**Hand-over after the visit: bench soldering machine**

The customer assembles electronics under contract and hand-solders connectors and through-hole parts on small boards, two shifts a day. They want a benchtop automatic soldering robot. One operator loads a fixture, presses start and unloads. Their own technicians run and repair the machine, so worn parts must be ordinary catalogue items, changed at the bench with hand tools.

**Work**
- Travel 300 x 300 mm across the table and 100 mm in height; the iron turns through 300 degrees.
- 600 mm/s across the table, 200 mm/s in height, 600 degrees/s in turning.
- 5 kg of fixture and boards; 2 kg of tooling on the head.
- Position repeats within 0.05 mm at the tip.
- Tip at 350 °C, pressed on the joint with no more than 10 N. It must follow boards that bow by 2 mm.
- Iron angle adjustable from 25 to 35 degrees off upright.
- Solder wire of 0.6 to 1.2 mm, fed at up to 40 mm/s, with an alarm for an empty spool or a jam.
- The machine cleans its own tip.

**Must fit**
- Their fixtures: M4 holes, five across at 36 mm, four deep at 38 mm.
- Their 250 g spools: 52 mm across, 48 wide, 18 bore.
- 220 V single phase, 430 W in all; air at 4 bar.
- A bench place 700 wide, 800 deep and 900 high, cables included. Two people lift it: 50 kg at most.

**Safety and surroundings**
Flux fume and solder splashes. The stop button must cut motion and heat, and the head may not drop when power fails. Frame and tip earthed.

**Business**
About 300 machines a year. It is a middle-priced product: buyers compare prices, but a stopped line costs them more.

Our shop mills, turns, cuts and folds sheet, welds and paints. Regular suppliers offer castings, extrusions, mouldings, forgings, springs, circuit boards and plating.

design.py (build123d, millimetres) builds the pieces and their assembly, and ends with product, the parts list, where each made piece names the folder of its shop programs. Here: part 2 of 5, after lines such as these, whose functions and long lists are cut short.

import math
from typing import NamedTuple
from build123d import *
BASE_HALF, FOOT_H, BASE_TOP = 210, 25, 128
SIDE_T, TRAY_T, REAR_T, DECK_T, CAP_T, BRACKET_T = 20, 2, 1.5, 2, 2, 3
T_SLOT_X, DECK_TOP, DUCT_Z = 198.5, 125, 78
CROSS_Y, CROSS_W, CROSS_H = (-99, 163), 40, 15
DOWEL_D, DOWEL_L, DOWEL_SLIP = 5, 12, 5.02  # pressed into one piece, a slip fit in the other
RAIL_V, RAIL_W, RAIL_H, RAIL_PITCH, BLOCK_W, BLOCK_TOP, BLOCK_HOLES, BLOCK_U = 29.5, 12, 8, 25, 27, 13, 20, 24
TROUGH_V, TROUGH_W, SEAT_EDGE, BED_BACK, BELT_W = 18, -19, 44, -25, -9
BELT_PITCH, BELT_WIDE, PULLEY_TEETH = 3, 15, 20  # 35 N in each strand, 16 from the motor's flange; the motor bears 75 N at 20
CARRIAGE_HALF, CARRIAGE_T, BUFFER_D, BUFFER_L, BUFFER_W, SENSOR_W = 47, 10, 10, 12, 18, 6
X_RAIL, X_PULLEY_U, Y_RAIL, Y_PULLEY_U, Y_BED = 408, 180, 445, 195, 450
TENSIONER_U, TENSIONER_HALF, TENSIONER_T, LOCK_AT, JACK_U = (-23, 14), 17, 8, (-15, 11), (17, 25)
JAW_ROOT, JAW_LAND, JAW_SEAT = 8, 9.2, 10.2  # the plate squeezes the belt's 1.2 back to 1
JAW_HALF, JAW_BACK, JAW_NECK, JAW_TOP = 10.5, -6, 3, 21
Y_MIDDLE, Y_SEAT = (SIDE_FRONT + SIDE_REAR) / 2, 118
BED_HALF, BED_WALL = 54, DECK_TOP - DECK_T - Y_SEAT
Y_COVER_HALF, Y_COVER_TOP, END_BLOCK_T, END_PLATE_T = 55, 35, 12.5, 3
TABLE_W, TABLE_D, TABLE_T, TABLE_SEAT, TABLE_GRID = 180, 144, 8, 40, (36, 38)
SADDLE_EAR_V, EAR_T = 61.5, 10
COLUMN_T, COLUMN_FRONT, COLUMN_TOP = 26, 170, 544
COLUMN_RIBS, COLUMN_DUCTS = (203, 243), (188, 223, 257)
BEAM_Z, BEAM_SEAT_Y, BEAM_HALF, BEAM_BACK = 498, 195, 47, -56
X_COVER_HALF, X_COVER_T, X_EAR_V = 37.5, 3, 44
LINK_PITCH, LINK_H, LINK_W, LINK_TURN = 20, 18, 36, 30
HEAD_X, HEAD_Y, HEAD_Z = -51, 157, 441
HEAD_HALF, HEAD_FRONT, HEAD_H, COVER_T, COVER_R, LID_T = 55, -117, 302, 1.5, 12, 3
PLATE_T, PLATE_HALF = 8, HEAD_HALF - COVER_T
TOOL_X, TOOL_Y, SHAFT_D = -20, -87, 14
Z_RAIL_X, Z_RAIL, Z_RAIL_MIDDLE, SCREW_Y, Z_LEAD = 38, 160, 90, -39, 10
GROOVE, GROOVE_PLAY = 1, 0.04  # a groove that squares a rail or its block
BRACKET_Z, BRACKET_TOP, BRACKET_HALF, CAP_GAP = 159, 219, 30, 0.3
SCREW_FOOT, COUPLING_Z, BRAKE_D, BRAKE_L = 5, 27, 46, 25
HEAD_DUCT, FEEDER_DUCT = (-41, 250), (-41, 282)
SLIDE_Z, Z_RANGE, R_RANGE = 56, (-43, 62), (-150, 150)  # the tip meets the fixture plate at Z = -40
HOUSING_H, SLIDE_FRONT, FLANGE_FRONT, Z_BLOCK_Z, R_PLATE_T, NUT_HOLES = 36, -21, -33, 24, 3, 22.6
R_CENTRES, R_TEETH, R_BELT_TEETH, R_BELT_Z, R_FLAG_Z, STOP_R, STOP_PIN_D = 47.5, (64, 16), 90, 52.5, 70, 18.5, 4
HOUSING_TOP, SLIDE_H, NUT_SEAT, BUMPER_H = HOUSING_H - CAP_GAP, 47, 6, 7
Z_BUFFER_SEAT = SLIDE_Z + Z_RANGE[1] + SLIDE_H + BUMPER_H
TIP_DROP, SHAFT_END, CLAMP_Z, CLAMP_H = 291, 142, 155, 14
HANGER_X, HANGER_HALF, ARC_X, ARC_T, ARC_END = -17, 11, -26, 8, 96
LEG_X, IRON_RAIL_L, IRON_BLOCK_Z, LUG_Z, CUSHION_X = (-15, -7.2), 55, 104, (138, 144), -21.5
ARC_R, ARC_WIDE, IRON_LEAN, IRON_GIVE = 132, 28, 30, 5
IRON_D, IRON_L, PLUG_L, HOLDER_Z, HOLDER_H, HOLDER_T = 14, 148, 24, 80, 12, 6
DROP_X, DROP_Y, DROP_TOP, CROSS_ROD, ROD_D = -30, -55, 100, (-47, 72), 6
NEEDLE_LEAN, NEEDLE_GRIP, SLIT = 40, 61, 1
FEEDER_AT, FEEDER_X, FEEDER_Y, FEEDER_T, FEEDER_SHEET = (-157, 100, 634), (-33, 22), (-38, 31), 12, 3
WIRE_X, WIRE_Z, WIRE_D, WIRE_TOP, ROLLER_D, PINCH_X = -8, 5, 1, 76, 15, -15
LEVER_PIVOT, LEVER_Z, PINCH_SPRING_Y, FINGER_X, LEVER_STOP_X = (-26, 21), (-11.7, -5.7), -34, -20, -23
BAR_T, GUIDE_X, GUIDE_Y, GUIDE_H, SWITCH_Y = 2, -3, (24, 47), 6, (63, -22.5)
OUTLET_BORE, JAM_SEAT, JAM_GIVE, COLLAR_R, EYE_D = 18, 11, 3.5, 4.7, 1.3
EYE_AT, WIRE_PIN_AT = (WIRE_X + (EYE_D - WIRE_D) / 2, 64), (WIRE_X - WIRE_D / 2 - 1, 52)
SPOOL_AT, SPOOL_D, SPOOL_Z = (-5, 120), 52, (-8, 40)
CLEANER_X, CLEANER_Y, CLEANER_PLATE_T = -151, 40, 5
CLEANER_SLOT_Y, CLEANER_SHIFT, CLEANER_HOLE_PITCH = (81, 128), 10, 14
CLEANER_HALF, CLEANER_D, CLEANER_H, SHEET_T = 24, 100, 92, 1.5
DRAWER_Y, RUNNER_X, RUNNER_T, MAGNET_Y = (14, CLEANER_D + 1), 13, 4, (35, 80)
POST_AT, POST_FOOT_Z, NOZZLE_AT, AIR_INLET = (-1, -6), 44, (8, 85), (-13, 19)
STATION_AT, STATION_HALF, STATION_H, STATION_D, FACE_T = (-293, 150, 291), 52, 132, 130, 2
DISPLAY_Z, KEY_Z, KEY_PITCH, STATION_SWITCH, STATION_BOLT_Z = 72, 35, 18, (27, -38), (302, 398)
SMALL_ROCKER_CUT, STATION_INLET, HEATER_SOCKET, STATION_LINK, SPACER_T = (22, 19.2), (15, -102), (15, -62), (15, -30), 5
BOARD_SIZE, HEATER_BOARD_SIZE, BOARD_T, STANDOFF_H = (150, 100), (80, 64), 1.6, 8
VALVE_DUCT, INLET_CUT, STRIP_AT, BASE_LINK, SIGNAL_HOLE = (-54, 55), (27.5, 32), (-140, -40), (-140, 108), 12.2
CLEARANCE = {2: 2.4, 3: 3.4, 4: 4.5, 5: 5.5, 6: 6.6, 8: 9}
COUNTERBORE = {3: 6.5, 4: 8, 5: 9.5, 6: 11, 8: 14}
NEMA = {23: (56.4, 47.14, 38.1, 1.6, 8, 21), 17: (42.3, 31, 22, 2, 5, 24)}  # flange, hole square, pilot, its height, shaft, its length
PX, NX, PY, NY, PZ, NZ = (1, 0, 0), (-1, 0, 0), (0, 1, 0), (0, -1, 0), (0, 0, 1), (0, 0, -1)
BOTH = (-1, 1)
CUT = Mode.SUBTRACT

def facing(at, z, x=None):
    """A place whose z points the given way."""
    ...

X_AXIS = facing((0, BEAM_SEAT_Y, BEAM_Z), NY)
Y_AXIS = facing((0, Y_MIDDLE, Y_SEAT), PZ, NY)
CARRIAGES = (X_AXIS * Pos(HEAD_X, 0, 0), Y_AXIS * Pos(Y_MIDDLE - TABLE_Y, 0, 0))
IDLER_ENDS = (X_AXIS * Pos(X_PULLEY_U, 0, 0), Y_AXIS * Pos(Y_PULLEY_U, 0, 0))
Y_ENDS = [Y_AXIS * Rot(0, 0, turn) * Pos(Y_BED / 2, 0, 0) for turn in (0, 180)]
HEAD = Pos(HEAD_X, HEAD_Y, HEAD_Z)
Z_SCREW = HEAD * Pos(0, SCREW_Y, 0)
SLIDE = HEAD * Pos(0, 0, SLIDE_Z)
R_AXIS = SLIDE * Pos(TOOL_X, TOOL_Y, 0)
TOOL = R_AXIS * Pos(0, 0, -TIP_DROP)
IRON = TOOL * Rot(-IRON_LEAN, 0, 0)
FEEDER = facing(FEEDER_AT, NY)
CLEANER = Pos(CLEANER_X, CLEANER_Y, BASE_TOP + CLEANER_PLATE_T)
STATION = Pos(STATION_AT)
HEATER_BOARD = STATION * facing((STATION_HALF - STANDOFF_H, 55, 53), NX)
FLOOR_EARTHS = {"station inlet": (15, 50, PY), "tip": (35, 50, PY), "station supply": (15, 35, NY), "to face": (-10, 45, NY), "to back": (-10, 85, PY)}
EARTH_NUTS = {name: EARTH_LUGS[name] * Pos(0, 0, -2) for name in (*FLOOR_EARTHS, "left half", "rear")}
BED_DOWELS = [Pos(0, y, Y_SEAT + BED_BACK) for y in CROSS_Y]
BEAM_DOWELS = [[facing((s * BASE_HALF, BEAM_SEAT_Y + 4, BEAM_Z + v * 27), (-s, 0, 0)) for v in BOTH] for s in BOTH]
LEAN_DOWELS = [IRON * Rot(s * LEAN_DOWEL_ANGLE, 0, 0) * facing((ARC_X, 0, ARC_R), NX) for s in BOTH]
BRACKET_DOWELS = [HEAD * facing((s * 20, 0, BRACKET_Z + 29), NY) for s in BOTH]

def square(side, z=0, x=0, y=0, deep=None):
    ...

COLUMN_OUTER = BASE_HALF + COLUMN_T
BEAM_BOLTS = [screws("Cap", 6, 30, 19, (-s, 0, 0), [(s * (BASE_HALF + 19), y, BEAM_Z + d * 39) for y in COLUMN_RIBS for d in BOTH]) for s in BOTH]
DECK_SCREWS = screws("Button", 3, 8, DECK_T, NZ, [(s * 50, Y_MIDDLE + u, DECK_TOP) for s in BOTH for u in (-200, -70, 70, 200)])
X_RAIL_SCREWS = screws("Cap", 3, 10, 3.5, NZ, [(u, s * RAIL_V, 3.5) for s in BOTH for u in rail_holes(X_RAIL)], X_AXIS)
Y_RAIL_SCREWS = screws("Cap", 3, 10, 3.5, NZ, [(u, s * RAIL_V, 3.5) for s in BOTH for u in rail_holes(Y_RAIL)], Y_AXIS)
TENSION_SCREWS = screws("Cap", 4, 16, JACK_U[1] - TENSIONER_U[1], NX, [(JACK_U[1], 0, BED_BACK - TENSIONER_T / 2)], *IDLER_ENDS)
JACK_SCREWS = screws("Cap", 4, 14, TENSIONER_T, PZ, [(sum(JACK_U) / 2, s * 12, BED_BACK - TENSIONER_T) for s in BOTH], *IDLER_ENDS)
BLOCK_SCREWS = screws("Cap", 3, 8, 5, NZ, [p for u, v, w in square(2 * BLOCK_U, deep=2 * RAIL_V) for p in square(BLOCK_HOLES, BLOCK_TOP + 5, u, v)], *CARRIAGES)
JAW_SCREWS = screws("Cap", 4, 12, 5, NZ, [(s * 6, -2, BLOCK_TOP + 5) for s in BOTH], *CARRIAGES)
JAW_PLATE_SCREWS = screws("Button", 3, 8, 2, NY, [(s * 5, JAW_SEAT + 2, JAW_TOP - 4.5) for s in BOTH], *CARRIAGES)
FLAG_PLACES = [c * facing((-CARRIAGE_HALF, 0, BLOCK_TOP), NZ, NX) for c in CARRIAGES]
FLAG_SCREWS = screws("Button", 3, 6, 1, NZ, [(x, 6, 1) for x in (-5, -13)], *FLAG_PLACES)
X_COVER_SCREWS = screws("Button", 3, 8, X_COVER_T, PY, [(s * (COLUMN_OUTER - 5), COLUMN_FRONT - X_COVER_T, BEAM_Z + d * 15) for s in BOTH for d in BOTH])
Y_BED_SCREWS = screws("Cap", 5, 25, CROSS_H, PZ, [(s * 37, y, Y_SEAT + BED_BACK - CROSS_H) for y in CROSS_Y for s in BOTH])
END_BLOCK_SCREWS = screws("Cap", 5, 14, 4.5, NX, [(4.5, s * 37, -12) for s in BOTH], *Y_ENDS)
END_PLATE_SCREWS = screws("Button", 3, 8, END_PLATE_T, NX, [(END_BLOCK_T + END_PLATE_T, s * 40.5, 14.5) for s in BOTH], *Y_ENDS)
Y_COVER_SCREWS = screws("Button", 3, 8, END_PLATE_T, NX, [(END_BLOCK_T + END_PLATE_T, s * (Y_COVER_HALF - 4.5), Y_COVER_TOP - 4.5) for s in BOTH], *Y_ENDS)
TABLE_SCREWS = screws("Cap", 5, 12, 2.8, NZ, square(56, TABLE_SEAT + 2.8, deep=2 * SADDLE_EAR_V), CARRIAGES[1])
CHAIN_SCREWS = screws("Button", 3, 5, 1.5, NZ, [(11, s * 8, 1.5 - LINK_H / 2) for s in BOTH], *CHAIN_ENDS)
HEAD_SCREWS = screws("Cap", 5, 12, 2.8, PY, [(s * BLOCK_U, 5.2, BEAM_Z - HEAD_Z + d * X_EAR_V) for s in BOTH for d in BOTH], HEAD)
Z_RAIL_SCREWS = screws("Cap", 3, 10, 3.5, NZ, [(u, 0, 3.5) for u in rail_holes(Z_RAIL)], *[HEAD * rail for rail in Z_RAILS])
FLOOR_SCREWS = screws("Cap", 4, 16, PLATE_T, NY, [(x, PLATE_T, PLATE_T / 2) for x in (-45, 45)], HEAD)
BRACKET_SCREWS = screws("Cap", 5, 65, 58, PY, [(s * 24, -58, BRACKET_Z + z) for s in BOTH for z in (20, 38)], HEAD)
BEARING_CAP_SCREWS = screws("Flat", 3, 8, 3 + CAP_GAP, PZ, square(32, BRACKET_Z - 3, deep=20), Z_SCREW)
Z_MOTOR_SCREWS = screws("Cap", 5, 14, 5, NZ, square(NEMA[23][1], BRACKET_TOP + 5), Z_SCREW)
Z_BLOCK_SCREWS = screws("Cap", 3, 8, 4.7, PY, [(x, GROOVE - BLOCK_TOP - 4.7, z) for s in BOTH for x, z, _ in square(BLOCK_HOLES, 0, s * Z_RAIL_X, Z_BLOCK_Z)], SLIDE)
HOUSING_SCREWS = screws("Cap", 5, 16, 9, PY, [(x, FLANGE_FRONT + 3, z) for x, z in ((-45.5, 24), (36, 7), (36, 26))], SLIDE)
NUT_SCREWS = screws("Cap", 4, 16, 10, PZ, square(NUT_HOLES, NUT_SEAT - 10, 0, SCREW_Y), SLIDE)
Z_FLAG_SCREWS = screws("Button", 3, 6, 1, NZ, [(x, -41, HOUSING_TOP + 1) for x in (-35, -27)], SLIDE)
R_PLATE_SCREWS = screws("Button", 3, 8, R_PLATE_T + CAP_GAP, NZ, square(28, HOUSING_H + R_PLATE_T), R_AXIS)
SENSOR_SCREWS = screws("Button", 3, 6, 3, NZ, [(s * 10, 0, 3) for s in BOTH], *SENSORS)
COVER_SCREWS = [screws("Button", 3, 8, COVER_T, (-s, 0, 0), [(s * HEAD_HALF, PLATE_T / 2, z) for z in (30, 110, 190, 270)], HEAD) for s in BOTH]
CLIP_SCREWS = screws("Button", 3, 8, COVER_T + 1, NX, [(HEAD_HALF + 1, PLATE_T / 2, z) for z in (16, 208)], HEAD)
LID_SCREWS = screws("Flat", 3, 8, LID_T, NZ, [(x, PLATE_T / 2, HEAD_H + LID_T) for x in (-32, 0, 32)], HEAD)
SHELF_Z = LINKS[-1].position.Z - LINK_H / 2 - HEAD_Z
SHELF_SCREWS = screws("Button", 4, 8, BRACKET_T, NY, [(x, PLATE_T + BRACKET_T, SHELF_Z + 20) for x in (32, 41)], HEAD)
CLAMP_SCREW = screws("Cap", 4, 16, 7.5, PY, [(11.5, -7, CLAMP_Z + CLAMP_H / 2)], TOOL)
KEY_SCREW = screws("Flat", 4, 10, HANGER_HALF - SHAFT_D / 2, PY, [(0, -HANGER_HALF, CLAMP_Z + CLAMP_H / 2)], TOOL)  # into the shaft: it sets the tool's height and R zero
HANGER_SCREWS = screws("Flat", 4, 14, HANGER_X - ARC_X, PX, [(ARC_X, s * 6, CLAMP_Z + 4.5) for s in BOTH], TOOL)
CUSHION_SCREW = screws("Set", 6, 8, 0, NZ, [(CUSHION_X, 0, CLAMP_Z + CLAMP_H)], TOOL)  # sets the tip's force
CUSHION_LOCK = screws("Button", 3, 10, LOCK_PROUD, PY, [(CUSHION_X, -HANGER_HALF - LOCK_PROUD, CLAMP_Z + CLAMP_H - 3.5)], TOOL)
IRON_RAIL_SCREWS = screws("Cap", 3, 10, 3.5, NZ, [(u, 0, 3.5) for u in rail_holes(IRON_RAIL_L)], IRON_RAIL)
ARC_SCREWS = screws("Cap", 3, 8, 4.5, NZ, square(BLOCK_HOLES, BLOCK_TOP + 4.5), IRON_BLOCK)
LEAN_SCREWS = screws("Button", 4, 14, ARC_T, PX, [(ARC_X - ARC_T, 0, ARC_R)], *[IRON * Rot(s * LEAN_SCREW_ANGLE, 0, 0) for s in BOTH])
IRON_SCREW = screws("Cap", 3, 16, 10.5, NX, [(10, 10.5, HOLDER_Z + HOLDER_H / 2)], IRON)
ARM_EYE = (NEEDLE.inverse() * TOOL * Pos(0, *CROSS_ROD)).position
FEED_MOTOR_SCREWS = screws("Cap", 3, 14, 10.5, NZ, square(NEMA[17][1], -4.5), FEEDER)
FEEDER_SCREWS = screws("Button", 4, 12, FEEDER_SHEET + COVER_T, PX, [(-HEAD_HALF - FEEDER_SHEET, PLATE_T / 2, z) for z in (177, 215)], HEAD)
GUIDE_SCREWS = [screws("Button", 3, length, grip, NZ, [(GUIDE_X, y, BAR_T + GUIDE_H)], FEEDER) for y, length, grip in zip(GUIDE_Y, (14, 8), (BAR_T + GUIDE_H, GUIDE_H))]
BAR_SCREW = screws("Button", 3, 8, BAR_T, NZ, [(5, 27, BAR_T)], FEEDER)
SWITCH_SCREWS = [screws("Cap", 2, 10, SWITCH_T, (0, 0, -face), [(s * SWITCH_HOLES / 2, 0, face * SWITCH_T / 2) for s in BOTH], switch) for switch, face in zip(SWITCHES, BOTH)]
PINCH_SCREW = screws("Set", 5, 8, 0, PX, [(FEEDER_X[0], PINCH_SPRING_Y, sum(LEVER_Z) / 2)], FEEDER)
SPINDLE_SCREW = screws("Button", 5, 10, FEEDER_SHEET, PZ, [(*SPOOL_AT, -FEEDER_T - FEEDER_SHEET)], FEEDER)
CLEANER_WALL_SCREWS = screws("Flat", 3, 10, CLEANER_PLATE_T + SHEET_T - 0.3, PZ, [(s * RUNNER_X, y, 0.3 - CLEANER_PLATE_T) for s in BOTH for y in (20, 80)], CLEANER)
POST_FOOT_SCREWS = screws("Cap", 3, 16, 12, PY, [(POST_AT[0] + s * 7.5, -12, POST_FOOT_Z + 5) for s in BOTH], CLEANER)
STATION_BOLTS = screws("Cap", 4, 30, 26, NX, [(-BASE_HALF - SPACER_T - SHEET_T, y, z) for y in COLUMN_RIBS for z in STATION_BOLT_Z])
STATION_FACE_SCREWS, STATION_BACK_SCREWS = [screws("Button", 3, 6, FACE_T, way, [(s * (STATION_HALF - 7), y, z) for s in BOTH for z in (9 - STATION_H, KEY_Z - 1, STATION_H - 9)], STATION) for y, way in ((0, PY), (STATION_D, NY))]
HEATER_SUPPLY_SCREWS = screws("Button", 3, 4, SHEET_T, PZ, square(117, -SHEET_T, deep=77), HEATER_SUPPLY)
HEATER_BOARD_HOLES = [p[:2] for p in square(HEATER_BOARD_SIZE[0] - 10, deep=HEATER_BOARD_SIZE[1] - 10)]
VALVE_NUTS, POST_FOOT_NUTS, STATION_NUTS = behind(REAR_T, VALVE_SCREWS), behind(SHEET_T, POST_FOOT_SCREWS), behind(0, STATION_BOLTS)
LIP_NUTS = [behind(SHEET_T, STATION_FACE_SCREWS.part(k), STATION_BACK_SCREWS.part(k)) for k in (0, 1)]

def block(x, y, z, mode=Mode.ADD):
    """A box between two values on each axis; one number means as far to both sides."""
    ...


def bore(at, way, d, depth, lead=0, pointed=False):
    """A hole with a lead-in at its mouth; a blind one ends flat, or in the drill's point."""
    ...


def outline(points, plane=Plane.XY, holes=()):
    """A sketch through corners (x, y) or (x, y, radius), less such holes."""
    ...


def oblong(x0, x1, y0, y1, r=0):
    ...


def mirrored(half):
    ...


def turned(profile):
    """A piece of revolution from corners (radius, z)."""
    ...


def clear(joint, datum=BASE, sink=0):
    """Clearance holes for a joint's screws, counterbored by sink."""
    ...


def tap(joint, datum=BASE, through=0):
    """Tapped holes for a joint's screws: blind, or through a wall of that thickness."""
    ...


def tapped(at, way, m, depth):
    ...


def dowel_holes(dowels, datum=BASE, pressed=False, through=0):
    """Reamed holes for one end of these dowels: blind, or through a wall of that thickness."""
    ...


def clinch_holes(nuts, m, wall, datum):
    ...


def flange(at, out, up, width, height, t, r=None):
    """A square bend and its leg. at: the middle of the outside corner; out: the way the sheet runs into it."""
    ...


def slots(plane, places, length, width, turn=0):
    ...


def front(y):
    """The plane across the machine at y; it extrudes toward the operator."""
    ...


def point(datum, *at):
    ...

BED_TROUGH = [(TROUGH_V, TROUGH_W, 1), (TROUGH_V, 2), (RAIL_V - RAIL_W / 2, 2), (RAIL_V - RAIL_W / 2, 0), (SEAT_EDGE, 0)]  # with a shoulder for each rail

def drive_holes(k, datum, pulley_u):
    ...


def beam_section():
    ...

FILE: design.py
def make_x_beam():
    section, chambers = beam_section()
    with BuildPart() as beam:
        extrude(outline(section, Plane.YZ, chambers), amount=BASE_HALF, both=True)
        tap(X_RAIL_SCREWS, X_AXIS, through=8)
        drive_holes(0, X_AXIS, X_PULLEY_U)
        tap(CHAIN_SCREWS.part(0), X_AXIS, through=4)
        for joint, dowels in zip(BEAM_BOLTS, BEAM_DOWELS):
            tap(joint, X_AXIS)
            dowel_holes(dowels, X_AXIS)
    return beam.part


def make_x_cover():
    datum = facing((0, COLUMN_FRONT, BEAM_Z), NY)
    with BuildPart() as cover:
        extrude(outline(mirrored([(X_COVER_HALF, 0), (X_COVER_HALF, 1.4), (X_COVER_HALF - 9, X_COVER_T)]), Plane.YZ), amount=COLUMN_OUTER, both=True)
        clear(X_COVER_SCREWS, datum)
    return cover.part


def carriage(k, ear_v, ear_top):
    """A plate on four guide blocks, with two ears that reach round the cover."""
    top, inner, outer = BLOCK_TOP + CARRIAGE_T, ear_v - EAR_T / 2, ear_v + EAR_T / 2
    with BuildPart() as plate:
        extrude(outline(mirrored([(outer, BLOCK_TOP), (outer, ear_top), (inner, ear_top), (inner, top)]), Plane.YZ), amount=CARRIAGE_HALF, both=True)
        clear(BLOCK_SCREWS.part(k), CARRIAGES[k], sink=ear_top - BLOCK_TOP)
        clear(JAW_SCREWS.part(k), CARRIAGES[k], sink=5)
        extrude(outline(oblong(-JAW_HALF - 3, JAW_HALF + 3, JAW_NECK - 0.1, 15, 2.6), Plane.XY.offset(BLOCK_TOP)), amount=CARRIAGE_T, mode=CUT)  # takes the jaw's head
        tap(FLAG_SCREWS.part(k), CARRIAGES[k], through=CARRIAGE_T)
    return plate.part


def make_x_carriage():
    top = BEAM_SEAT_Y - HEAD_Y - PLATE_T
    with BuildPart() as plate:
        add(carriage(0, X_EAR_V, top))
        tap(HEAD_SCREWS, CARRIAGES[0])
        for s in BOTH:
            bore((0, s * X_EAR_V, top), NZ, 4, top - BLOCK_TOP, lead=0.3)
    return plate.part


def make_belt_jaw():
    """Its head stands above rails and blocks, so it is clamped on the belt before the carriage goes on."""
    low, high = BELT_W - BELT_WIDE / 2, BELT_W + BELT_WIDE / 2
    section = [(JAW_BACK, low), (JAW_LAND, low), (JAW_LAND, high - 1.5), (JAW_ROOT, high - 1.5), (JAW_ROOT, high + 1), (JAW_SEAT, high + 1),
               (JAW_SEAT, JAW_TOP), (JAW_NECK, JAW_TOP), (JAW_NECK, BLOCK_TOP), (JAW_BACK, BLOCK_TOP)]
    with BuildPart() as jaw:
        extrude(outline(section, Plane.YZ), amount=JAW_HALF, both=True)
        for k in range(-3, 4):  # grooves for HTD 3M teeth
            block((k * BELT_PITCH - 1, k * BELT_PITCH + 1), (JAW_ROOT, JAW_LAND), (low, high), CUT)
        tap(JAW_SCREWS.part(0), CARRIAGES[0])
        tap(JAW_PLATE_SCREWS.part(0), CARRIAGES[0], through=JAW_SEAT - JAW_NECK)
    return jaw.part


def make_jaw_plate():
    with BuildPart() as plate:
        extrude(outline(oblong(-JAW_HALF, JAW_HALF, BELT_W - BELT_WIDE / 2, JAW_TOP, 1), front(JAW_SEAT + 2)), amount=2)
        clear(JAW_PLATE_SCREWS.part(0), CARRIAGES[0])
    return plate.part


def make_tensioner():
    """Slides on the back of the bed: 5 inward to take the belt, 2 outward to spare."""
    back = BED_BACK - TENSIONER_T
    with BuildPart() as slide:
        block(TENSIONER_U, TENSIONER_HALF, (back, BED_BACK))
        extrude(slots(Plane.XY.offset(back), [(LOCK_AT[0] + 1.5, s * LOCK_AT[1]) for s in BOTH], CLEARANCE[4] + 7, CLEARANCE[4]), amount=TENSIONER_T, mode=CUT)
        bore((0, 0, BED_BACK), NZ, 8, TENSIONER_T, lead=0.3)
        tap(TENSION_SCREWS.part(0), IDLER_ENDS[0], through=TENSIONER_U[1] - 3)
    return slide.part


def make_jack_block():
    """Its screw draws the tensioner outward, and is turned from the open end of the bed."""
    with BuildPart() as jack:
        block(JACK_U, TENSIONER_HALF, (BED_BACK - TENSIONER_T, BED_BACK))
        for joint in (JACK_SCREWS, TENSION_SCREWS):
            clear(joint.part(0), IDLER_ENDS[0])
    return jack.part


def make_idler_pin():  # two 685 bearings, k5
    seat = BED_BACK - BELT_W
    foot = [(0, seat - 7.8), (3.7, seat - 7.8), (4.015, seat - 7.3), (4.015, seat), (4.75, seat)]
    with BuildPart() as pin:
        revolve(outline(foot + [(4.75, -10.5), (3.4, -10.5), (3.4, -9.5), (2.503, -9.5), (2.503, 9.2), (2.2, 9.5), (0, 9.5)], Plane.XZ), Axis.Z)
        tapped((0, 0, 9.5), NZ, 3, 7)
    return pin.part


def make_idler():
    half = [(4.75, 4.5), (5.495, 4.5), (5.495, 9.2), (5.8, 9.5), (11, 9.5), (11, 8.2), (8, 8.2)]
    return turned(half + [(r, -z) for r, z in half[::-1]])


def make_home_flag():
    """Hangs under the carriage. At the end of travel it is 5.5 from the floor of the sensor's slot; the buffers stop a crash in 4.5."""
    with BuildPart() as flag:
        block((-17.5, 4.5), (1.5, 10), (0, 1))
        flange((-6.5, -0.5, 0), NY, PZ, 22, 10, 1)
        clear(FLAG_SCREWS.part(0), FLAG_PLACES[0])
    return flag.part


# ---------------------------------------------------------------- table


def bed_section():
    return mirrored(BED_TROUGH + [(SEAT_EDGE, BED_WALL), (BED_HALF, BED_WALL, 1), (BED_HALF, BED_BACK, 1.5)]), [oblong(s * a, s * b, c, d, 0.5) for s in BOTH for a, b, c, d in ((20.5, 32, -16, -8), (42, 50, -21, -7))]


def make_y_bed():
    section, chambers = bed_section()
    with BuildPart() as bed:
        extrude(outline(section, Plane.YZ, chambers), amount=Y_BED / 2, both=True)
        tap(Y_RAIL_SCREWS, Y_AXIS, through=8)
        drive_holes(1, Y_AXIS, Y_PULLEY_U)
        tap(Y_BED_SCREWS, Y_AXIS)
        dowel_holes(BED_DOWELS[1:], Y_AXIS, through=TROUGH_W - BED_BACK)
        extrude(slots(Plane.XY.offset(BED_BACK), [(Y_MIDDLE - CROSS_Y[0], 0)], DOWEL_D + 2, DOWEL_SLIP), amount=TROUGH_W - BED_BACK, mode=CUT)  # the front dowel only squares the bed
        tap(END_BLOCK_SCREWS, Y_AXIS)
        tap(DECK_SCREWS, Y_AXIS)
    return bed.part


def make_y_end_block():
    with BuildPart() as end:
        block((0, END_BLOCK_T), SEAT_EDGE, (BED_BACK, BUFFER_W + 6))
        block((0, END_BLOCK_T), BED_HALF, (BED_BACK, BED_WALL))
        extrude(outline(mirrored([(7, BED_BACK), (7, -2, 5.5)]), Plane.YZ), amount=END_BLOCK_T, mode=CUT)  # the home sensor's lead and plug
        clear(END_BLOCK_SCREWS.part(0), Y_ENDS[0], sink=END_BLOCK_T)
        tap(END_PLATE_SCREWS.part(0), Y_ENDS[0], through=END_BLOCK_T)
        tap(SENSOR_SCREWS.part(1, 4), Y_ENDS[1], through=END_BLOCK_T)
        for s in BOTH:
            bore((0, s * RAIL_V, BUFFER_W), PX, 3, END_BLOCK_T)
    return end.part


def make_y_end_plate():
    with BuildPart() as plate:
        extrude(outline(oblong(-Y_COVER_HALF, Y_COVER_HALF, BASE_TOP - Y_SEAT + 0.3, Y_COVER_TOP, 1.5), Plane.YZ.offset(END_BLOCK_T)), amount=END_PLATE_T)
        for joint in (END_PLATE_SCREWS, Y_COVER_SCREWS):
            clear(joint.part(0), Y_ENDS[0])
    return plate.part


def make_y_cover():
    v, w = Y_COVER_HALF, Y_COVER_TOP
    with BuildPart() as cover:
        extrude(outline(mirrored([(v, w, 1.5), (v, w - 10.5), (v - 2, w - 10.5), (v - 2, w - 8), (v - 8, w - 8, 1), (v - 8, w - 3, 2)]), Plane.YZ), amount=Y_BED / 2 + END_BLOCK_T, both=True)
        tap(Y_COVER_SCREWS, Y_AXIS)
    return cover.part


def make_y_saddle():
    with BuildPart() as saddle:
        add(carriage(1, SADDLE_EAR_V, TABLE_SEAT))
        tap(TABLE_SCREWS, CARRIAGES[1])
    return saddle.part


def make_fixture_plate():
    with BuildPart() as plate:
        block(TABLE_D / 2, TABLE_W / 2, (0, TABLE_T))
        fillet(plate.edges().filter_by(Axis.Z), 2)
        with GridLocations(TABLE_GRID[1], TABLE_GRID[0], 4, 5):
            Hole(2)  # M4
        clear(TABLE_SCREWS, CARRIAGES[1] * Pos(0, 0, TABLE_SEAT), sink=6)
    return plate.part


# ---------------------------------------------------------------- head


def make_head_plate():
    with BuildPart() as plate:
        block(PLATE_HALF, (0, PLATE_T), (0, HEAD_H))
        with BuildSketch(front(GROOVE)), Locations((0, Z_RAIL_MIDDLE)), GridLocations(2 * Z_RAIL_X, 1, 2, 1):
            RectangleRounded(RAIL_W + GROOVE_PLAY, Z_RAIL + 5, 2.1)
        extrude(amount=GROOVE, mode=CUT)
        clear(HEAD_SCREWS, HEAD, sink=5.2)
        clear(FLOOR_SCREWS, HEAD)
        for joint in (Z_RAIL_SCREWS, BRACKET_SCREWS, SHELF_SCREWS):
            tap(joint, HEAD, through=PLATE_T)
        for joint in (*COVER_SCREWS, CLIP_SCREWS, FEEDER_SCREWS, LID_SCREWS):
            tap(joint, HEAD)
        for s in BOTH:
            bore((0, PLATE_T, BEAM_Z - HEAD_Z + s * X_EAR_V), NY, 4.05, PLATE_T, lead=0.3)
        for place in JAW_SCREWS.part(0).places:  # a key reaches the belt jaw's screws with the head in place
            x, _, z = point(HEAD.inverse() * place)
            bore((x, 0, z), PY, COUNTERBORE[4], PLATE_T)
        dowel_holes(BRACKET_DOWELS, HEAD, pressed=True, through=PLATE_T)
        for (x, z), d in ((HEAD_DUCT, 16.2), (FEEDER_DUCT, SIGNAL_HOLE)):
            bore((x, 0, z), PY, d, PLATE_T)
    return plate.part


def head_plan(inset, rear, z):
    x, y, r = HEAD_HALF - inset, HEAD_FRONT + inset, COVER_R + COVER_T - inset
    return outline(mirrored([(x, rear), (x, y, r)]), Plane.XY.offset(z))


def make_head_floor():
    with BuildPart() as floor:
        extrude(head_plan(COVER_T + 0.2, 0, 0), amount=PLATE_T)
        bore((TOOL_X, TOOL_Y, PLATE_T), NZ, 44, 4)
        bore((TOOL_X, TOOL_Y, PLATE_T), NZ, SHAFT_D + 2, PLATE_T)
        bore((0, SCREW_Y, PLATE_T), NZ, 44, 6)  # clears the ball nut and the screw's free end
        tap(FLOOR_SCREWS, HEAD)
    return floor.part


def make_head_cover():
    bend = COVER_R + COVER_T
    with BuildPart() as cover:
        block(HEAD_HALF - bend, (HEAD_FRONT, HEAD_FRONT + COVER_T), (0, HEAD_H))
        for s in BOTH:
            flange((s * HEAD_HALF, HEAD_FRONT, HEAD_H / 2), (s, 0, 0), PY, HEAD_H, PLATE_T + 1 - HEAD_FRONT, COVER_T, COVER_R)
        for joint in COVER_SCREWS:
            clear(joint, HEAD)
        for joint in (CLIP_SCREWS, FEEDER_SCREWS):  # open slots: the cover slides off while feeder and clips stay on
            for x, y, z in [point(HEAD.inverse() * place) for place in joint.places]:
                extrude(slots(Plane.YZ.offset(x), [(y + 5, z)], 10 + CLEARANCE[joint.m], CLEARANCE[joint.m]), amount=6, both=True, mode=CUT)
    return cover.part


def make_head_lid():
    with BuildPart() as lid:
        extrude(head_plan(0, PLATE_T + 3, 0), amount=LID_T)
        clear(LID_SCREWS, HEAD * Pos(0, 0, HEAD_H))
    return lid.part


def make_z_bracket():
    datum, high = Z_SCREW * Pos(0, 0, BRACKET_Z), BRACKET_TOP - BRACKET_Z
    with BuildPart() as bracket:
        block(BRACKET_HALF, (-BRACKET_HALF, -SCREW_Y), (CAP_GAP, high))
        bore((0, 0, CAP_GAP), PZ, 26, 16 - CAP_GAP, lead=0.4)  # two 7000 bearings; they stand proud, so that the cap clamps them
        bore((0, 0, 0), PZ, 21, high)
        bore((0, 0, high), NZ, NEMA[23][2] + 0.1, high - 22, lead=0.4)
        block(BRACKET_HALF, (-BRACKET_HALF, -24), (0, 32), CUT)  # room for the R pulley at the top of its travel
        block(BRACKET_HALF, (SLIDE_FRONT - SCREW_Y - 1.5, -SCREW_Y), (0, Z_BUFFER_SEAT - BRACKET_Z), CUT)  # and for the slide and its buffers
        extrude(outline(oblong(-12, 12, COUPLING_Z - 1, COUPLING_Z + 29, 6), front(-10)), amount=BRACKET_HALF, mode=CUT)  # window to the coupling
        dowel_holes(BRACKET_DOWELS, datum)
        clear(BRACKET_SCREWS, datum, sink=11)
        for joint in (BEARING_CAP_SCREWS, Z_MOTOR_SCREWS, SENSOR_SCREWS.part(2, 4)):
            tap(joint, datum)
    return bracket.part


def make_bearing_cap():
    with BuildPart() as cap:
        extrude(outline(oblong(-21, 21, -16, 16, 3)), amount=-3)
        Hole(10.5)
        clear(BEARING_CAP_SCREWS, Z_SCREW * Pos(0, 0, BRACKET_Z))
    return cap.part


def make_chain_shelf():
    with BuildPart() as shelf:
        block((22, 46), (2 * BRACKET_T, COLUMN_DUCTS[1] + LINK_W / 2 - HEAD_Y - PLATE_T), (-BRACKET_T, 0))
        flange((34, 0, -BRACKET_T), NY, PZ, 24, 31, BRACKET_T)
        datum = HEAD * Pos(0, PLATE_T, SHELF_Z)
        clear(SHELF_SCREWS, datum)
        tap(CHAIN_SCREWS.part(1), datum, through=BRACKET_T)
    return shelf.part


def make_z_slide():
    back = GROOVE - BLOCK_TOP
    with BuildPart() as slide:
        block(52.5, (SLIDE_FRONT, back), (0, SLIDE_H))
        block(52.5, (SLIDE_FRONT - 2, back), (-2, 0))  # ledge that squares the R housing
        clear(Z_BLOCK_SCREWS, SLIDE, sink=4.3)
        tap(HOUSING_SCREWS, SLIDE, through=back - SLIDE_FRONT)
    return slide.part


def make_r_housing():
    plan = [(-51, SLIDE_FRONT), (-51, FLANGE_FRONT), (TOOL_X - 19, FLANGE_FRONT, 7), (TOOL_X - 19, -110, 4), (0, -110, 4), (0, -59, 7), (24, -59, 4), (24, FLANGE_FRONT, 7), (51, FLANGE_FRONT), (51, SLIDE_FRONT)]
    with BuildPart() as housing:
        extrude(outline(plan), amount=HOUSING_TOP)
        bore((TOOL_X, TOOL_Y, HOUSING_TOP), NZ, 28, HOUSING_TOP - 3, lead=0.4)  # two 7001 bearings; they stand proud, so that the motor plate clamps them
        bore((TOOL_X, TOOL_Y, 0), PZ, 24, 3)
        extrude(outline(mirrored([(21, SLIDE_FRONT), (21, SCREW_Y - 16, 8)])), amount=NUT_SEAT, mode=CUT)
        bore((0, SCREW_Y, NUT_SEAT), PZ, 25, HOUSING_H, lead=0.4)  # the nut floats 0.5 all round, and is tightened where the screw holds it
        bore((TOOL_X, TOOL_Y - STOP_R, 0), PZ, STOP_PIN_D, 10, lead=0.3, pointed=True)
        clear(HOUSING_SCREWS, SLIDE, sink=11)
        for joint in (NUT_SCREWS, R_PLATE_SCREWS, Z_FLAG_SCREWS):
            tap(joint, SLIDE)
    return housing.part


def make_r_motor_plate():
    datum, edge = R_AXIS * Pos(0, 0, HOUSING_H), 1 - PLATE_HALF - TOOL_X
    with BuildPart() as plate:
        extrude(outline([(edge + 6, -22), (70, -22, 3), (70, 22, 3), (edge + 6, 22)]), amount=R_PLATE_T)
        flange((edge, 0, 0), NX, PZ, 14, 51, R_PLATE_T)
        Hole(12)
        extrude(slots(Plane.XY, [(R_CENTRES, 0)], NEMA[17][2] + 3.3, NEMA[17][2] + 0.3), amount=R_PLATE_T, mode=CUT)  # the motor slides to tension the belt
        extrude(slots(Plane.XY, square(NEMA[17][1], x=R_CENTRES), 6.4, CLEARANCE[3]), amount=R_PLATE_T, mode=CUT)
        clear(R_PLATE_SCREWS, datum)
        tap(SENSOR_SCREWS.part(3, 4), datum, through=R_PLATE_T)
    return plate.part


def make_z_flag():
    with BuildPart() as flag:
        block((-40, -23), (-48.5, -37), (0, 1))
        flange((-37, -50.5, 0), NY, PZ, 6, 14, 1)
        clear(Z_FLAG_SCREWS, SLIDE * Pos(0, 0, HOUSING_TOP))
    return flag.part

def make_tool_shaft():
    end, r = SHAFT_END - TIP_DROP, SHAFT_D / 2
    with BuildPart() as shaft:
        revolve(outline([(0, end), (r - 1, end), (r, end + 1), (r, 3), (6, 3), (6, 70.9), (5.7, 71.2), (4.3, 71.2), (4.3, 72.8), (5, 72.8), (5, 78.3), (4.3, 79), (0, 79)], Plane.XZ), Axis.Z)
        block(5, (5.5, 7), (R_FLAG_Z - 10, R_FLAG_Z + 2), CUT)  # flat for the pulley's screw and the flag
        block(5, (r - 0.5, r), (-8.5, 0.5), CUT)
        bore((0, r - 0.5, -4), NY, STOP_PIN_D, 9, lead=0.3, pointed=True)  # cross pin
        tap(KEY_SCREW, R_AXIS)
    return shaft.part


def make_bearing_spacer():  # ground to one length with the inner spacer, so that the matched bearings keep their preload
    return turned([(12, 0), (13.65, 0), (13.95, 0.3), (13.95, 16.7), (13.65, 17), (12, 17)])


def shaft_spacer(length):
    """Its collar centres it, in the outer spacer or the motor plate, until the shaft arrives."""
    half = [(6.05, 0.5), (6.55, 0), (8.25, 0), (8.25, 1), (11.6, 1)]
    return turned(half + [(r, length - z) for r, z in half[::-1]])


def make_inner_spacer():
    return shaft_spacer(17)


def make_pulley_spacer():
    return shaft_spacer(12)


def make_r_flag():
    with BuildPart() as flag:
        with BuildSketch():
            Circle(12)
            Rectangle(22.5, 5, rotation=180 - R_RANGE[0], align=(Align.MIN, Align.CENTER))
            Circle(6.1, mode=CUT)
            with Locations((0, 6.6)):
                Rectangle(8, 2)
        extrude(amount=SHEET_T)
    return flag.part


# ---------------------------------------------------------------- iron and needle


def make_shaft_clamp():
    datum = TOOL * Pos(0, 0, CLAMP_Z)
    with BuildPart() as clamp:
        extrude(outline([(HANGER_X, -HANGER_HALF), (17, -HANGER_HALF, 2), (17, HANGER_HALF, 2), (5, HANGER_HALF, 2), (5, HANGER_HALF + 20, 2), (HANGER_X, HANGER_HALF + 20, 2)]), amount=CLAMP_H)
        with Locations((-6, HANGER_HALF + 10)), GridLocations(12, 10, 2, 2):
            Hole(2)  # M4, for up to 2 kg of tooling
        bore((0, 0, CLAMP_H), NZ, SHAFT_D, CLAMP_H, lead=0.4)
        block((0, 17), SLIT / 2, (0, CLAMP_H), CUT)
        clear(CLAMP_SCREW, datum, sink=4)
        tap(CLAMP_SCREW, datum, through=10.5)
        tap(HANGER_SCREWS, datum)
        clear(KEY_SCREW._replace(grip=HANGER_HALF), datum)
    return clamp.part


def make_hanger():
    """Carries the upright rail on which arc, iron and needle float together. Its ledge sits under the clamp."""
    bridge, foot = LUG_Z[1] + IRON_GIVE, IRON_BLOCK_Z - 26.5
    section = [(ARC_X, CLAMP_Z + CLAMP_H), (ARC_X, bridge), (LEG_X[0], bridge), (LEG_X[0], foot), (LEG_X[1], foot), (LEG_X[1], CLAMP_Z), (HANGER_X, CLAMP_Z), (HANGER_X, CLAMP_Z + CLAMP_H)]
    with BuildPart() as hanger:
        extrude(outline(section, Plane.XZ), amount=HANGER_HALF, both=True)
        block((-22, LEG_X[0]), HANGER_HALF, (LUG_Z[0] - 3, LUG_Z[0]))  # the arc's lug rests on this rib
        groove = mirrored([((RAIL_W + GROOVE_PLAY) / 2, foot), ((RAIL_W + GROOVE_PLAY) / 2, LUG_Z[0] - 3, 2.1)])
        extrude(outline(groove, Plane.YZ.offset(LEG_X[0])), amount=GROOVE, mode=CUT)
        clear(HANGER_SCREWS, TOOL)
        tap(IRON_RAIL_SCREWS, TOOL, through=LEG_X[1] - LEG_X[0])
        tap(CUSHION_SCREW, TOOL, through=CLAMP_Z + CLAMP_H - bridge)
        tap(CUSHION_LOCK, TOOL, through=HANGER_HALF)
    return hanger.part


def make_arc_plate():
    """Its centre is the tip, so the iron's lean is set without moving the tip off the R axis."""
    inner, outer, tab = ARC_R - ARC_WIDE / 2, ARC_R + ARC_WIDE / 2, 16
    with BuildPart() as arc:
        with BuildSketch(Plane.YZ.offset(ARC_X)):
            Circle(outer)
            Circle(inner, mode=CUT)
            Polygon((0, 0), (ARC_END, ARC_END), (ARC_END, 150), (DROP_Y - 7, 150), (DROP_Y - 7, 0), align=None, mode=Mode.INTERSECT)
            with Locations((DROP_Y, DROP_TOP)):
                Rectangle(14, 16, align=(Align.CENTER, Align.MIN))
            with Locations((0, IRON_BLOCK_Z - 15)):
                Rectangle(2 * tab, 40, align=(Align.CENTER, Align.MIN))  # seat of the guide block
            SlotArc(Edge.make_circle(ARC_R, start_angle=48, end_angle=77), DOWEL_SLIP, mode=CUT)
            for corner in ((DROP_Y + 7, DROP_TOP + 8), (-tab, inner), (tab, inner)):
                fillet(vertices().sort_by_distance((*corner, 0))[0], 3)
        extrude(amount=-ARC_T)
        block((ARC_X - GROOVE, ARC_X), (BLOCK_W + GROOVE_PLAY) / 2, (0, outer), CUT)
        block((ARC_X - GROOVE, LEG_X[0] - 2), 7, LUG_Z)  # between the hanger's rib and its spring
        clear(ARC_SCREWS, TOOL, sink=2.5)
        bore((DROP_X, DROP_Y, DROP_TOP), PZ, 5.1, 13, lead=0.3, pointed=True)
        bore((DROP_X, DROP_Y - 7, DROP_TOP + 6), PY, 3, 7)
    return arc.part


def make_iron_holder():
    """Two dowels in its head ride in the arc's slot and aim the barrel at the arc's centre."""
    top = HOLDER_Z + HOLDER_H
    head = [(10, ARC_R - 15, 6), (15.5, ARC_R - 7, 3), (15.5, ARC_R + 6, 3)]
    with BuildPart() as holder:
        extrude(outline([(-10, HOLDER_Z), (14, HOLDER_Z), (14, top), (10, top + 8, 6), *mirrored(head)], Plane.YZ.offset(ARC_X)), amount=HOLDER_T)
        block((ARC_X, 10), (-10, 14), (HOLDER_Z, top))
        bore((0, 0, HOLDER_Z), PZ, IRON_D, HOLDER_H, lead=0.4)
        block(SLIT / 2, (0, 14), (HOLDER_Z, top), CUT)
        clear(IRON_SCREW, IRON)
        tap(IRON_SCREW, IRON)
        tap(LEAN_SCREWS, IRON, through=HOLDER_T)
        dowel_holes(LEAN_DOWELS, IRON, pressed=True, through=HOLDER_T)
    return holder.part


def make_drop_rod():
    return turned([(0, -36), (2.5, -36), (3, -35.5), (3, 0), (2.5, 0), (2.5, 11.5), (2, 12), (0, 12)])


def plain_rod(d, length):
    return turned([(0, 0), (d / 2 - 0.5, 0), (d / 2, 0.5), (d / 2, length - 0.5), (d / 2 - 0.5, length), (0, length)])


def make_cross_rod():
    return plain_rod(ROD_D, 57)


def make_rod_clamp():
    gap = CROSS_ROD[0] - DROP_Y
    with BuildPart() as clamp:
        block(5.5, (-7.5, gap + 7.5), 5.5)
        bore((0, 0, 5.5), NZ, ROD_D + 0.1, 11, lead=0.3)
        bore((5.5, gap, 0), NX, ROD_D + 0.1, 11, lead=0.3)
        bore((0, -7.5, 0), PY, 3, 7.5)
        bore((0, gap + 7.5, 0), NY, 3, 7.5)
    return clamp.part


def make_needle_arm():
    low, top = NEEDLE_GRIP - 5, round(ARM_EYE.Z + 7.5)
    with BuildPart() as arm:
        extrude(outline([(-13, low), (7.5, low), (7.5, low + 10), (-6, low + 10), (-6, top), (-13, top)], front(16)), amount=22)
        bore((0, 0, low + 10), NZ, ROD_D + 0.1, 10, lead=0.3)
        bore((-6, ARM_EYE.Y, ARM_EYE.Z), NX, ROD_D + 0.1, 7, lead=0.3)
        bore((7.5, 0, NEEDLE_GRIP), NX, 3, 7.5)
        bore((-9.5, ARM_EYE.Y, top), NZ, 3, 7)
    return arm.part


def make_needle_holder():
    return turned([(1, 44), (2, 44), (3, 46), (3, 66), (4.25, 66), (4.25, 76), (2.5, 76), (2.5, 70.5), (2.1, 70.5), (2.1, 52), (1, 51.35)])  # M5 port


# ---------------------------------------------------------------- wire feeder


def make_feeder_block():
    (left, right), (bottom, top) = FEEDER_X, FEEDER_Y
    pocket = [(left, 27), (-19.5, 27, 2.2), (-19.5, 10, 1), (-9, 7), (-9, -7), (-19.5, -10, 1), (-19.5, -19.5, 1), (-8, -27, 2.2), (-8, bottom),
              (LEVER_STOP_X, bottom), (LEVER_STOP_X, -30, 2), (left, -30)]  # the corner that it leaves stops the lever
    with BuildPart() as feeder:
        extrude(outline(oblong(left, right, bottom, top, 2)), amount=-FEEDER_T)
        block((WIRE_X - 6, WIRE_X + 6), (bottom, bottom + OUTLET_BORE), (0, 11))
        block((5, 13.5), (SWITCH_Y[1] - 9.5, SWITCH_Y[1] + 8), (0, BAR_T))  # brings the jam switch level with the outlet
        extrude(outline(pocket, Plane.XY.offset(-FEEDER_T)), amount=6.6, mode=CUT)
        bore((0, 0, 0), NZ, 21, FEEDER_T)
        bore((PINCH_X, 0, 0), NZ, 17, FEEDER_T)
        bore((*LEVER_PIVOT, 0), NZ, 4, FEEDER_T)
        bore((WIRE_X, bottom, WIRE_Z), PY, 6.1, OUTLET_BORE, lead=0.3)
        bore((WIRE_X, bottom + OUTLET_BORE, WIRE_Z), NY, 8, OUTLET_BORE - JAM_SEAT)
        tap(PINCH_SCREW, FEEDER, through=LEVER_STOP_X - left)
        clear(FEED_MOTOR_SCREWS, FEEDER, sink=4.5 + BAR_T)
        for joint in (GUIDE_SCREWS[0], BAR_SCREW, SWITCH_SCREWS[1]):
            tap(joint, FEEDER)
    return feeder.part


def make_pinch_lever():
    plan = [(-30, 25, 3), (-22, 25, 3), (-22, 6, 3), (-11, 4, 2), (-11, -4, 2), (-22, -6, 3), (-22, -21, 3), (-11, -29, 2), (-11, -37.5, 1),
            (FINGER_X, -37.5, 1), (FINGER_X, -29, 2.1), (-33, -29, 2), (-46, -26, 1.5), (-44.5, -21.5, 1.5), (-30, -24, 3)]
    with BuildPart() as lever:
        extrude(outline(plan, Plane.XY.offset(LEVER_Z[0])), amount=LEVER_Z[1] - LEVER_Z[0])
        bore((*LEVER_PIVOT, LEVER_Z[1]), NZ, 4.05, 6, lead=0.3)
        bore((PINCH_X, 0, LEVER_Z[1]), NZ, 4, 6, lead=0.3)
        bore((FINGER_X, PINCH_SPRING_Y, sum(LEVER_Z) / 2), PX, 4.2, 7)  # seat of the spring
    return lever.part


def make_pinch_stud():
    low, seat = LEVER_Z[0] + 0.2, WIRE_Z - 2.5
    journal = [(3, 0), (2.003, 0), (2.003, 4.65), (1.6, 4.65), (1.6, 5.65), (2.003, 5.65), (2.003, 6.5), (1.7, 7), (0, 7)]  # 624 bearing, k5, and DIN 6799 clip
    return turned([(0, low), (1.7, low), (2.015, low + 0.5), (2.015, LEVER_Z[1]), (3, LEVER_Z[1]), *[(r, seat + z) for r, z in journal]])


def make_feed_roller():
    r = ROLLER_D / 2
    with BuildPart() as roller:
        revolve(outline([(2.5, -5), (6.5, -5), (6.5, 2), (r, 2), (r, 7.7), (r - 0.3, 8), (2.5, 8)], Plane.XZ), Axis.Z)
        bore((0, r, -2), NY, 3, r)
    return roller.part


def make_feeder_bracket():
    (left, _), (bottom, top), wall = FEEDER_X, FEEDER_Y, HEAD_X - HEAD_HALF - FEEDER_AT[0]
    face = Plane.XY.offset(-FEEDER_T)
    plan = [(left, bottom, 2), (wall - 2 * FEEDER_SHEET, bottom), (wall - 2 * FEEDER_SHEET, top), (24, top, 1), (24, 144, 26), (-30, 144, 26), (-30, top + 7), (left, top + 7)]
    with BuildPart() as bracket:
        extrude(outline(plan, face, [oblong(24, 37, -26, 12, 1)]), amount=-FEEDER_SHEET)
        flange((wall, (top + bottom) / 2, -FEEDER_T), PX, NZ, top - bottom, 56, FEEDER_SHEET)
        extrude(slots(face, [(x, y) for x in (-23, 17) for y in (51, 74)] + [(27, 25), (28, -32)], 8, 3.5), amount=-FEEDER_SHEET, mode=CUT)
        bore((0, 0, -FEEDER_T), NZ, NEMA[17][2] + 0.3, FEEDER_SHEET)
        for joint in (FEED_MOTOR_SCREWS, FEEDER_SCREWS, SPINDLE_SCREW):
            clear(joint, FEEDER)
        bore(point(FEEDER.inverse() * COVER_SCREWS[0].places[2]), NX, 8, FEEDER_SHEET)  # round a cover screw's head
    return bracket.part


def make_sensor_bar():
    plan = [(-12, 90, 3), (-12, 50, 3), (-9.5, 46, 3), (-9.5, 17, 8), (8.5, 17, 8), (8.5, 46, 3), (10, 50, 3), (10, 90, 3)]
    with BuildPart() as bar:
        extrude(outline(plan), amount=BAR_T)
        clear(GUIDE_SCREWS[0], FEEDER)
        clear(BAR_SCREW, FEEDER)
        for joint in (GUIDE_SCREWS[1], SWITCH_SCREWS[0]):
            tap(joint, FEEDER, through=BAR_T)
        bore((*EYE_AT, 0), PZ, 3.1, BAR_T)
        bore((*WIRE_PIN_AT, 0), PZ, 2.05, BAR_T)
    return bar.part


def make_wire_guide():
    low, high = WIRE_Z - BAR_T - 0.8, WIRE_Z - BAR_T + 0.8
    return turned([(1.7, 0), (5.5, 0), (5.5, low), (4.45, low), (4.45, high), (5.5, high), (5.5, GUIDE_H - 0.3), (5.2, GUIDE_H), (1.7, GUIDE_H)])


def make_wire_eye():
    """Carries the flared eyelet that, with the pin below it, holds the wire against the wire-out switch."""
    with BuildPart() as eye:
        revolve(outline([(0, 0), (1.2, 0), (1.5, 0.3), (1.5, BAR_T), (3.5, BAR_T), (3.5, 8.7), (3.2, 9), (0, 9)], Plane.XZ), Axis.Z)
        bore((0, -4, WIRE_Z), PY, 4.1, 8)
    return eye.part


def make_outlet_guide():
    """Sprung: a jam pushes the feed tube away, the lower switch's roller runs down the cone and the collar stops on the block. M6 at its foot."""
    collar, nose = OUTLET_BORE + JAM_GIVE, 31
    throat = nose - 0.9 / math.tan(math.radians(30))  # a 60 degree lead-in for the wire
    return turned([(1.5, -5), (2.5, -5), (3, -4.5), (3, collar), (COLLAR_R, collar), (COLLAR_R, collar + 1.5), (2, collar + 3.1), (2, nose), (1.6, nose), (0.7, throat), (0.7, 20.5), (1.5, 20)])


def make_spool_spindle():
    low, high = SPOOL_Z
    with BuildPart() as spindle:
        revolve(outline([(0, -FEEDER_T), (11, -FEEDER_T), (11, low), (8.8, low), (8.8, high - 1.5), (7.8, high - 0.5), (3, high - 0.5), (3, high + 25), (2.4, high + 25.6), (0, high + 25.6)], Plane.XZ), Axis.Z)
        tapped((0, 0, -FEEDER_T), PZ, 5, 10)
    return spindle.part


def make_spool_washer():
    """Its hub guides the drag spring and keeps the spool from sliding out against it."""
    return turned([(3.2, 0), (10.5, 0), (10.5, 1), (6, 3), (4, 3), (4, 12.7), (3.2, 12.7)])


# ---------------------------------------------------------------- tip cleaner


def make_cleaner_plate():
    with BuildPart() as plate:
        extrude(outline(oblong(-56, 50, -4, 139, 2)), amount=-CLEANER_PLATE_T)
        middles = [(CLEANER_SHIFT / 2 - T_SLOT_X - CLEANER_X, y - CLEANER_Y) for y in CLEANER_SLOT_Y]
        extrude(slots(Plane.XY, middles, CLEANER_SHIFT + 5, 5), amount=-CLEANER_PLATE_T, mode=CUT)  # set the jet across the tip
        with Locations(*[(k * CLEANER_HOLE_PITCH, 3) for k in (2, 3)]):
            Hole(CLEARANCE[3] / 2)
        clear(CLEANER_WALL_SCREWS, CLEANER)
    return plate.part


def make_cleaner_left_wall():
    x, t = -CLEANER_HALF, SHEET_T
    with BuildPart() as wall:
        extrude(outline([(3, 3), (CLEANER_D, 3), (CLEANER_D, CLEANER_H), (55, CLEANER_H), (3, CLEANER_H - 8, 2)], Plane.YZ.offset(x)), amount=t)
        flange((x, 52, 0), NZ, PX, 88, 18, t)
        flange((x, 0, 34), NY, PX, 58, 2 * CLEANER_HALF - t - 0.3, t)
        block((x + 4, CLEANER_HALF - t - 0.3), (0, t), (0.3, 5))
        bore((AIR_INLET[0], 0, AIR_INLET[1]), PY, 10.2, t)
        for k in (0, 1):
            bore((k * CLEANER_HOLE_PITCH, 0, 3.5), PY, 2, t)
        clear(CLEANER_WALL_SCREWS.part(0), CLEANER)
        clinch_holes(POST_FOOT_NUTS, 3, t, CLEANER)
    return wall.part


def make_cleaner_right_wall():
    x, t, top, rear = CLEANER_HALF, SHEET_T, CLEANER_H, CLEANER_D
    with BuildPart() as wall:
        extrude(outline([(0, 3), (rear - 3, 3), (rear - 3, top - 3), (53, top - 3), (0, top - 8, 2)], Plane.YZ.offset(x - t)), amount=t)
        flange((x, 50, 0), NZ, NX, 88, 18, t)
        flange((x, 75, top), PZ, NX, 40, 2 * x - t - 0.3, t)
        flange((x, rear, 60), PY, NX, 54, 2 * x - t - 0.3, t)
        across = (t + 0.3 - x, x - 4.5)  # roof and back meet, so that the jet carries no solder out
        block(across, (95, rear - 0.5), (top - t, top))
        block(across, (rear - t, rear), (87, top - t - 0.5))
        clear(CLEANER_WALL_SCREWS.part(1), CLEANER)
    return wall.part


def make_drawer_runner():
    """Clamps a wall's foot to the plate and carries the drawer."""
    with BuildPart() as runner:
        extrude(outline(oblong(-5.5, 5.5, DRAWER_Y[0], CLEANER_D - 2, 2)), amount=RUNNER_T)
        tap(CLEANER_WALL_SCREWS.part(1), CLEANER * Pos(RUNNER_X, 0, SHEET_T), through=RUNNER_T)
    return runner.part


def make_waste_drawer():
    """A tab on its rear wall stops on the back of the box and ends in a grip; two magnets on the plate hold it shut."""
    half = CLEANER_HALF - SHEET_T - 0.3
    with BuildPart() as drawer:
        block(half - 2, (DRAWER_Y[0] + 2, DRAWER_Y[1] - 2), (0, 1))
        for s, y, high in zip(BOTH, DRAWER_Y, (10, 22)):
            flange((s * half, sum(DRAWER_Y) / 2, 0), (s, 0, 0), PZ, DRAWER_Y[1] - DRAWER_Y[0] - 6, 14, 1)
            flange((0, y, 0), (0, s, 0), PZ, 2 * half - 6, high, 1)
        block(8, (CLEANER_D, DRAWER_Y[1]), (22, 32))
        flange((0, CLEANER_D, 34), PZ, PY, 16, 9, 1)
    return drawer.part


def make_post_foot():
    with BuildPart() as foot:
        block(11, 6, (0, 10))
        bore((0, 0, 10), NZ, 5.1, 10, lead=0.3)
        bore((0, -6, 5), PY, 3, 6)
        clear(POST_FOOT_SCREWS, CLEANER * Pos(*POST_AT, POST_FOOT_Z))
    return foot.part


def make_nozzle_post():
    return plain_rod(5, 52)


def make_nozzle_block():
    x = NOZZLE_AT[0] - POST_AT[0]
    with BuildPart() as holder:
        block((-5, x + 5), 6, 5)
        bore((0, 0, -5), PZ, 5.1, 10, lead=0.3)
        bore((0, -6, 0), PY, 3, 6)
        bore((x, -6, 0), PY, 5, 12)  # M5 port
    return holder.part


def make_air_nozzle():
    return turned([(1.25, -4.5), (2.1, -4.5), (2.5, -4.1), (2.5, -1.3), (2, -1.3), (2, 0), (4, 0), (4, 4), (1.6, 10), (0.75, 10), (0.75, 4.3), (1.25, 4)])


# ---------------------------------------------------------------- temperature controller


def station_half(k):
    """A side with the roof (left) or the floor (right), and a lip for face and back."""
    s, t = BOTH[k], SHEET_T
    x, z = s * STATION_HALF, -s * STATION_H
    with BuildPart() as half:
        block((x, x - s * t), (FACE_T + 3, STATION_D - FACE_T - 3), (z + s * 3, -z - s * (t + 0.3)))
        flange((x, STATION_D / 2, z), (0, 0, -s), (-s, 0, 0), STATION_D - 2 * FACE_T - 6, 2 * STATION_HALF, t)
        block((x - s * 4.5, -x), (FACE_T, STATION_D - FACE_T), (z, z + s * t))
        for y, out in ((FACE_T, NY), (STATION_D - FACE_T, PY)):
            flange((x, y, 0), out, (-s, 0, 0), 2 * STATION_H - 9, 12, t)
        clinch_holes(LIP_NUTS[k], 3, t, STATION)
    return half.part


def make_station_left_half():
    with BuildPart() as half:
        add(station_half(0))
        clear(HEATER_SUPPLY_SCREWS, STATION)
        clinch_holes([EARTH_NUTS["left half"]], 4, SHEET_T, STATION)
    return half.part


def make_station_right_half():
    with BuildPart() as half:
        add(station_half(1))
        clinch_holes([*STATION_NUTS, *[EARTH_NUTS[name] for name in FLOOR_EARTHS]], 4, SHEET_T, STATION)
        for x, y in HEATER_BOARD_HOLES:
            bore(point(STATION.inverse() * HEATER_BOARD, x, y, -STANDOFF_H), NX, 4.2, SHEET_T)
    return half.part


def make_station_face():
    with BuildPart() as face:
        with BuildSketch(front(FACE_T)):
            RectangleRounded(2 * STATION_HALF - 2, 2 * STATION_H - 2, 1.5)
            with Locations((0, DISPLAY_Z)):
                Rectangle(44, 24, mode=CUT)
            with Locations((0, KEY_Z)), GridLocations(KEY_PITCH, 1, 3, 1):
                Circle(4.1, mode=CUT)
            with Locations(STATION_SWITCH):
                Rectangle(*SMALL_ROCKER_CUT[::-1], mode=CUT)
        extrude(amount=FACE_T)
        clear(STATION_FACE_SCREWS, STATION)
    return face.part


def make_station_back():
    with BuildPart() as back:
        with BuildSketch(front(STATION_D)):
            RectangleRounded(2 * STATION_HALF - 2, 2 * STATION_H - 2, 1.5)
            with Locations(STATION_INLET):
                Rectangle(*INLET_CUT, mode=CUT)
            with Locations(HEATER_SOCKET):
                Circle(8.1, mode=CUT)  # GX16
            with Locations(STATION_LINK):
                Circle(SIGNAL_HOLE / 2, mode=CUT)  # GX12
            with Locations((0, 95), (0, 15)), GridLocations(8, 1, 8, 1):
                SlotOverall(36, 3, rotation=90, mode=CUT)
            with Locations((-28, -95)), GridLocations(8, 1, 3, 1):  # air comes in beside the supply's foot
                SlotOverall(36, 3, rotation=90, mode=CUT)
        extrude(amount=FACE_T)
        clear(STATION_BACK_SCREWS, STATION)
    return back.part


def make_station_spacer():
    with BuildPart() as spacer:
        extrude(outline(oblong(-45, 45, -125, 125, 2), Plane.YZ), amount=-SPACER_T)
        clear(STATION_BOLTS, Pos(-COLUMN_OUTER, COLUMN_FRONT + 45, STATION_AT[2]))
    return spacer.part


# ---------------------------------------------------------------- coil springs, at their fitted length

IRON_SPRING_L, PINCH_SPRING_L, JAM_SPRING_L = CLAMP_Z + CLAMP_H - CUSHION_SCREW.length - LUG_Z[1], 12, OUTLET_BORE + JAM_GIVE - JAM_SEAT


def make_iron_spring():
    return make_ring(3.6, 4.4, IRON_SPRING_L)


def make_pinch_spring():  # 5.8 N, which is 15 N on the wire; it passes the M5 hole's 4.1 core
    return make_ring(2.7, 3.7, PINCH_SPRING_L)


def make_jam_spring():  # 1.5 N at rest, 2.3 N when the switch lets go
    return make_ring(6.4, 7.4, JAM_SPRING_L)


def make_spool_spring():
    return make_ring(8.3, 9.7, 10)
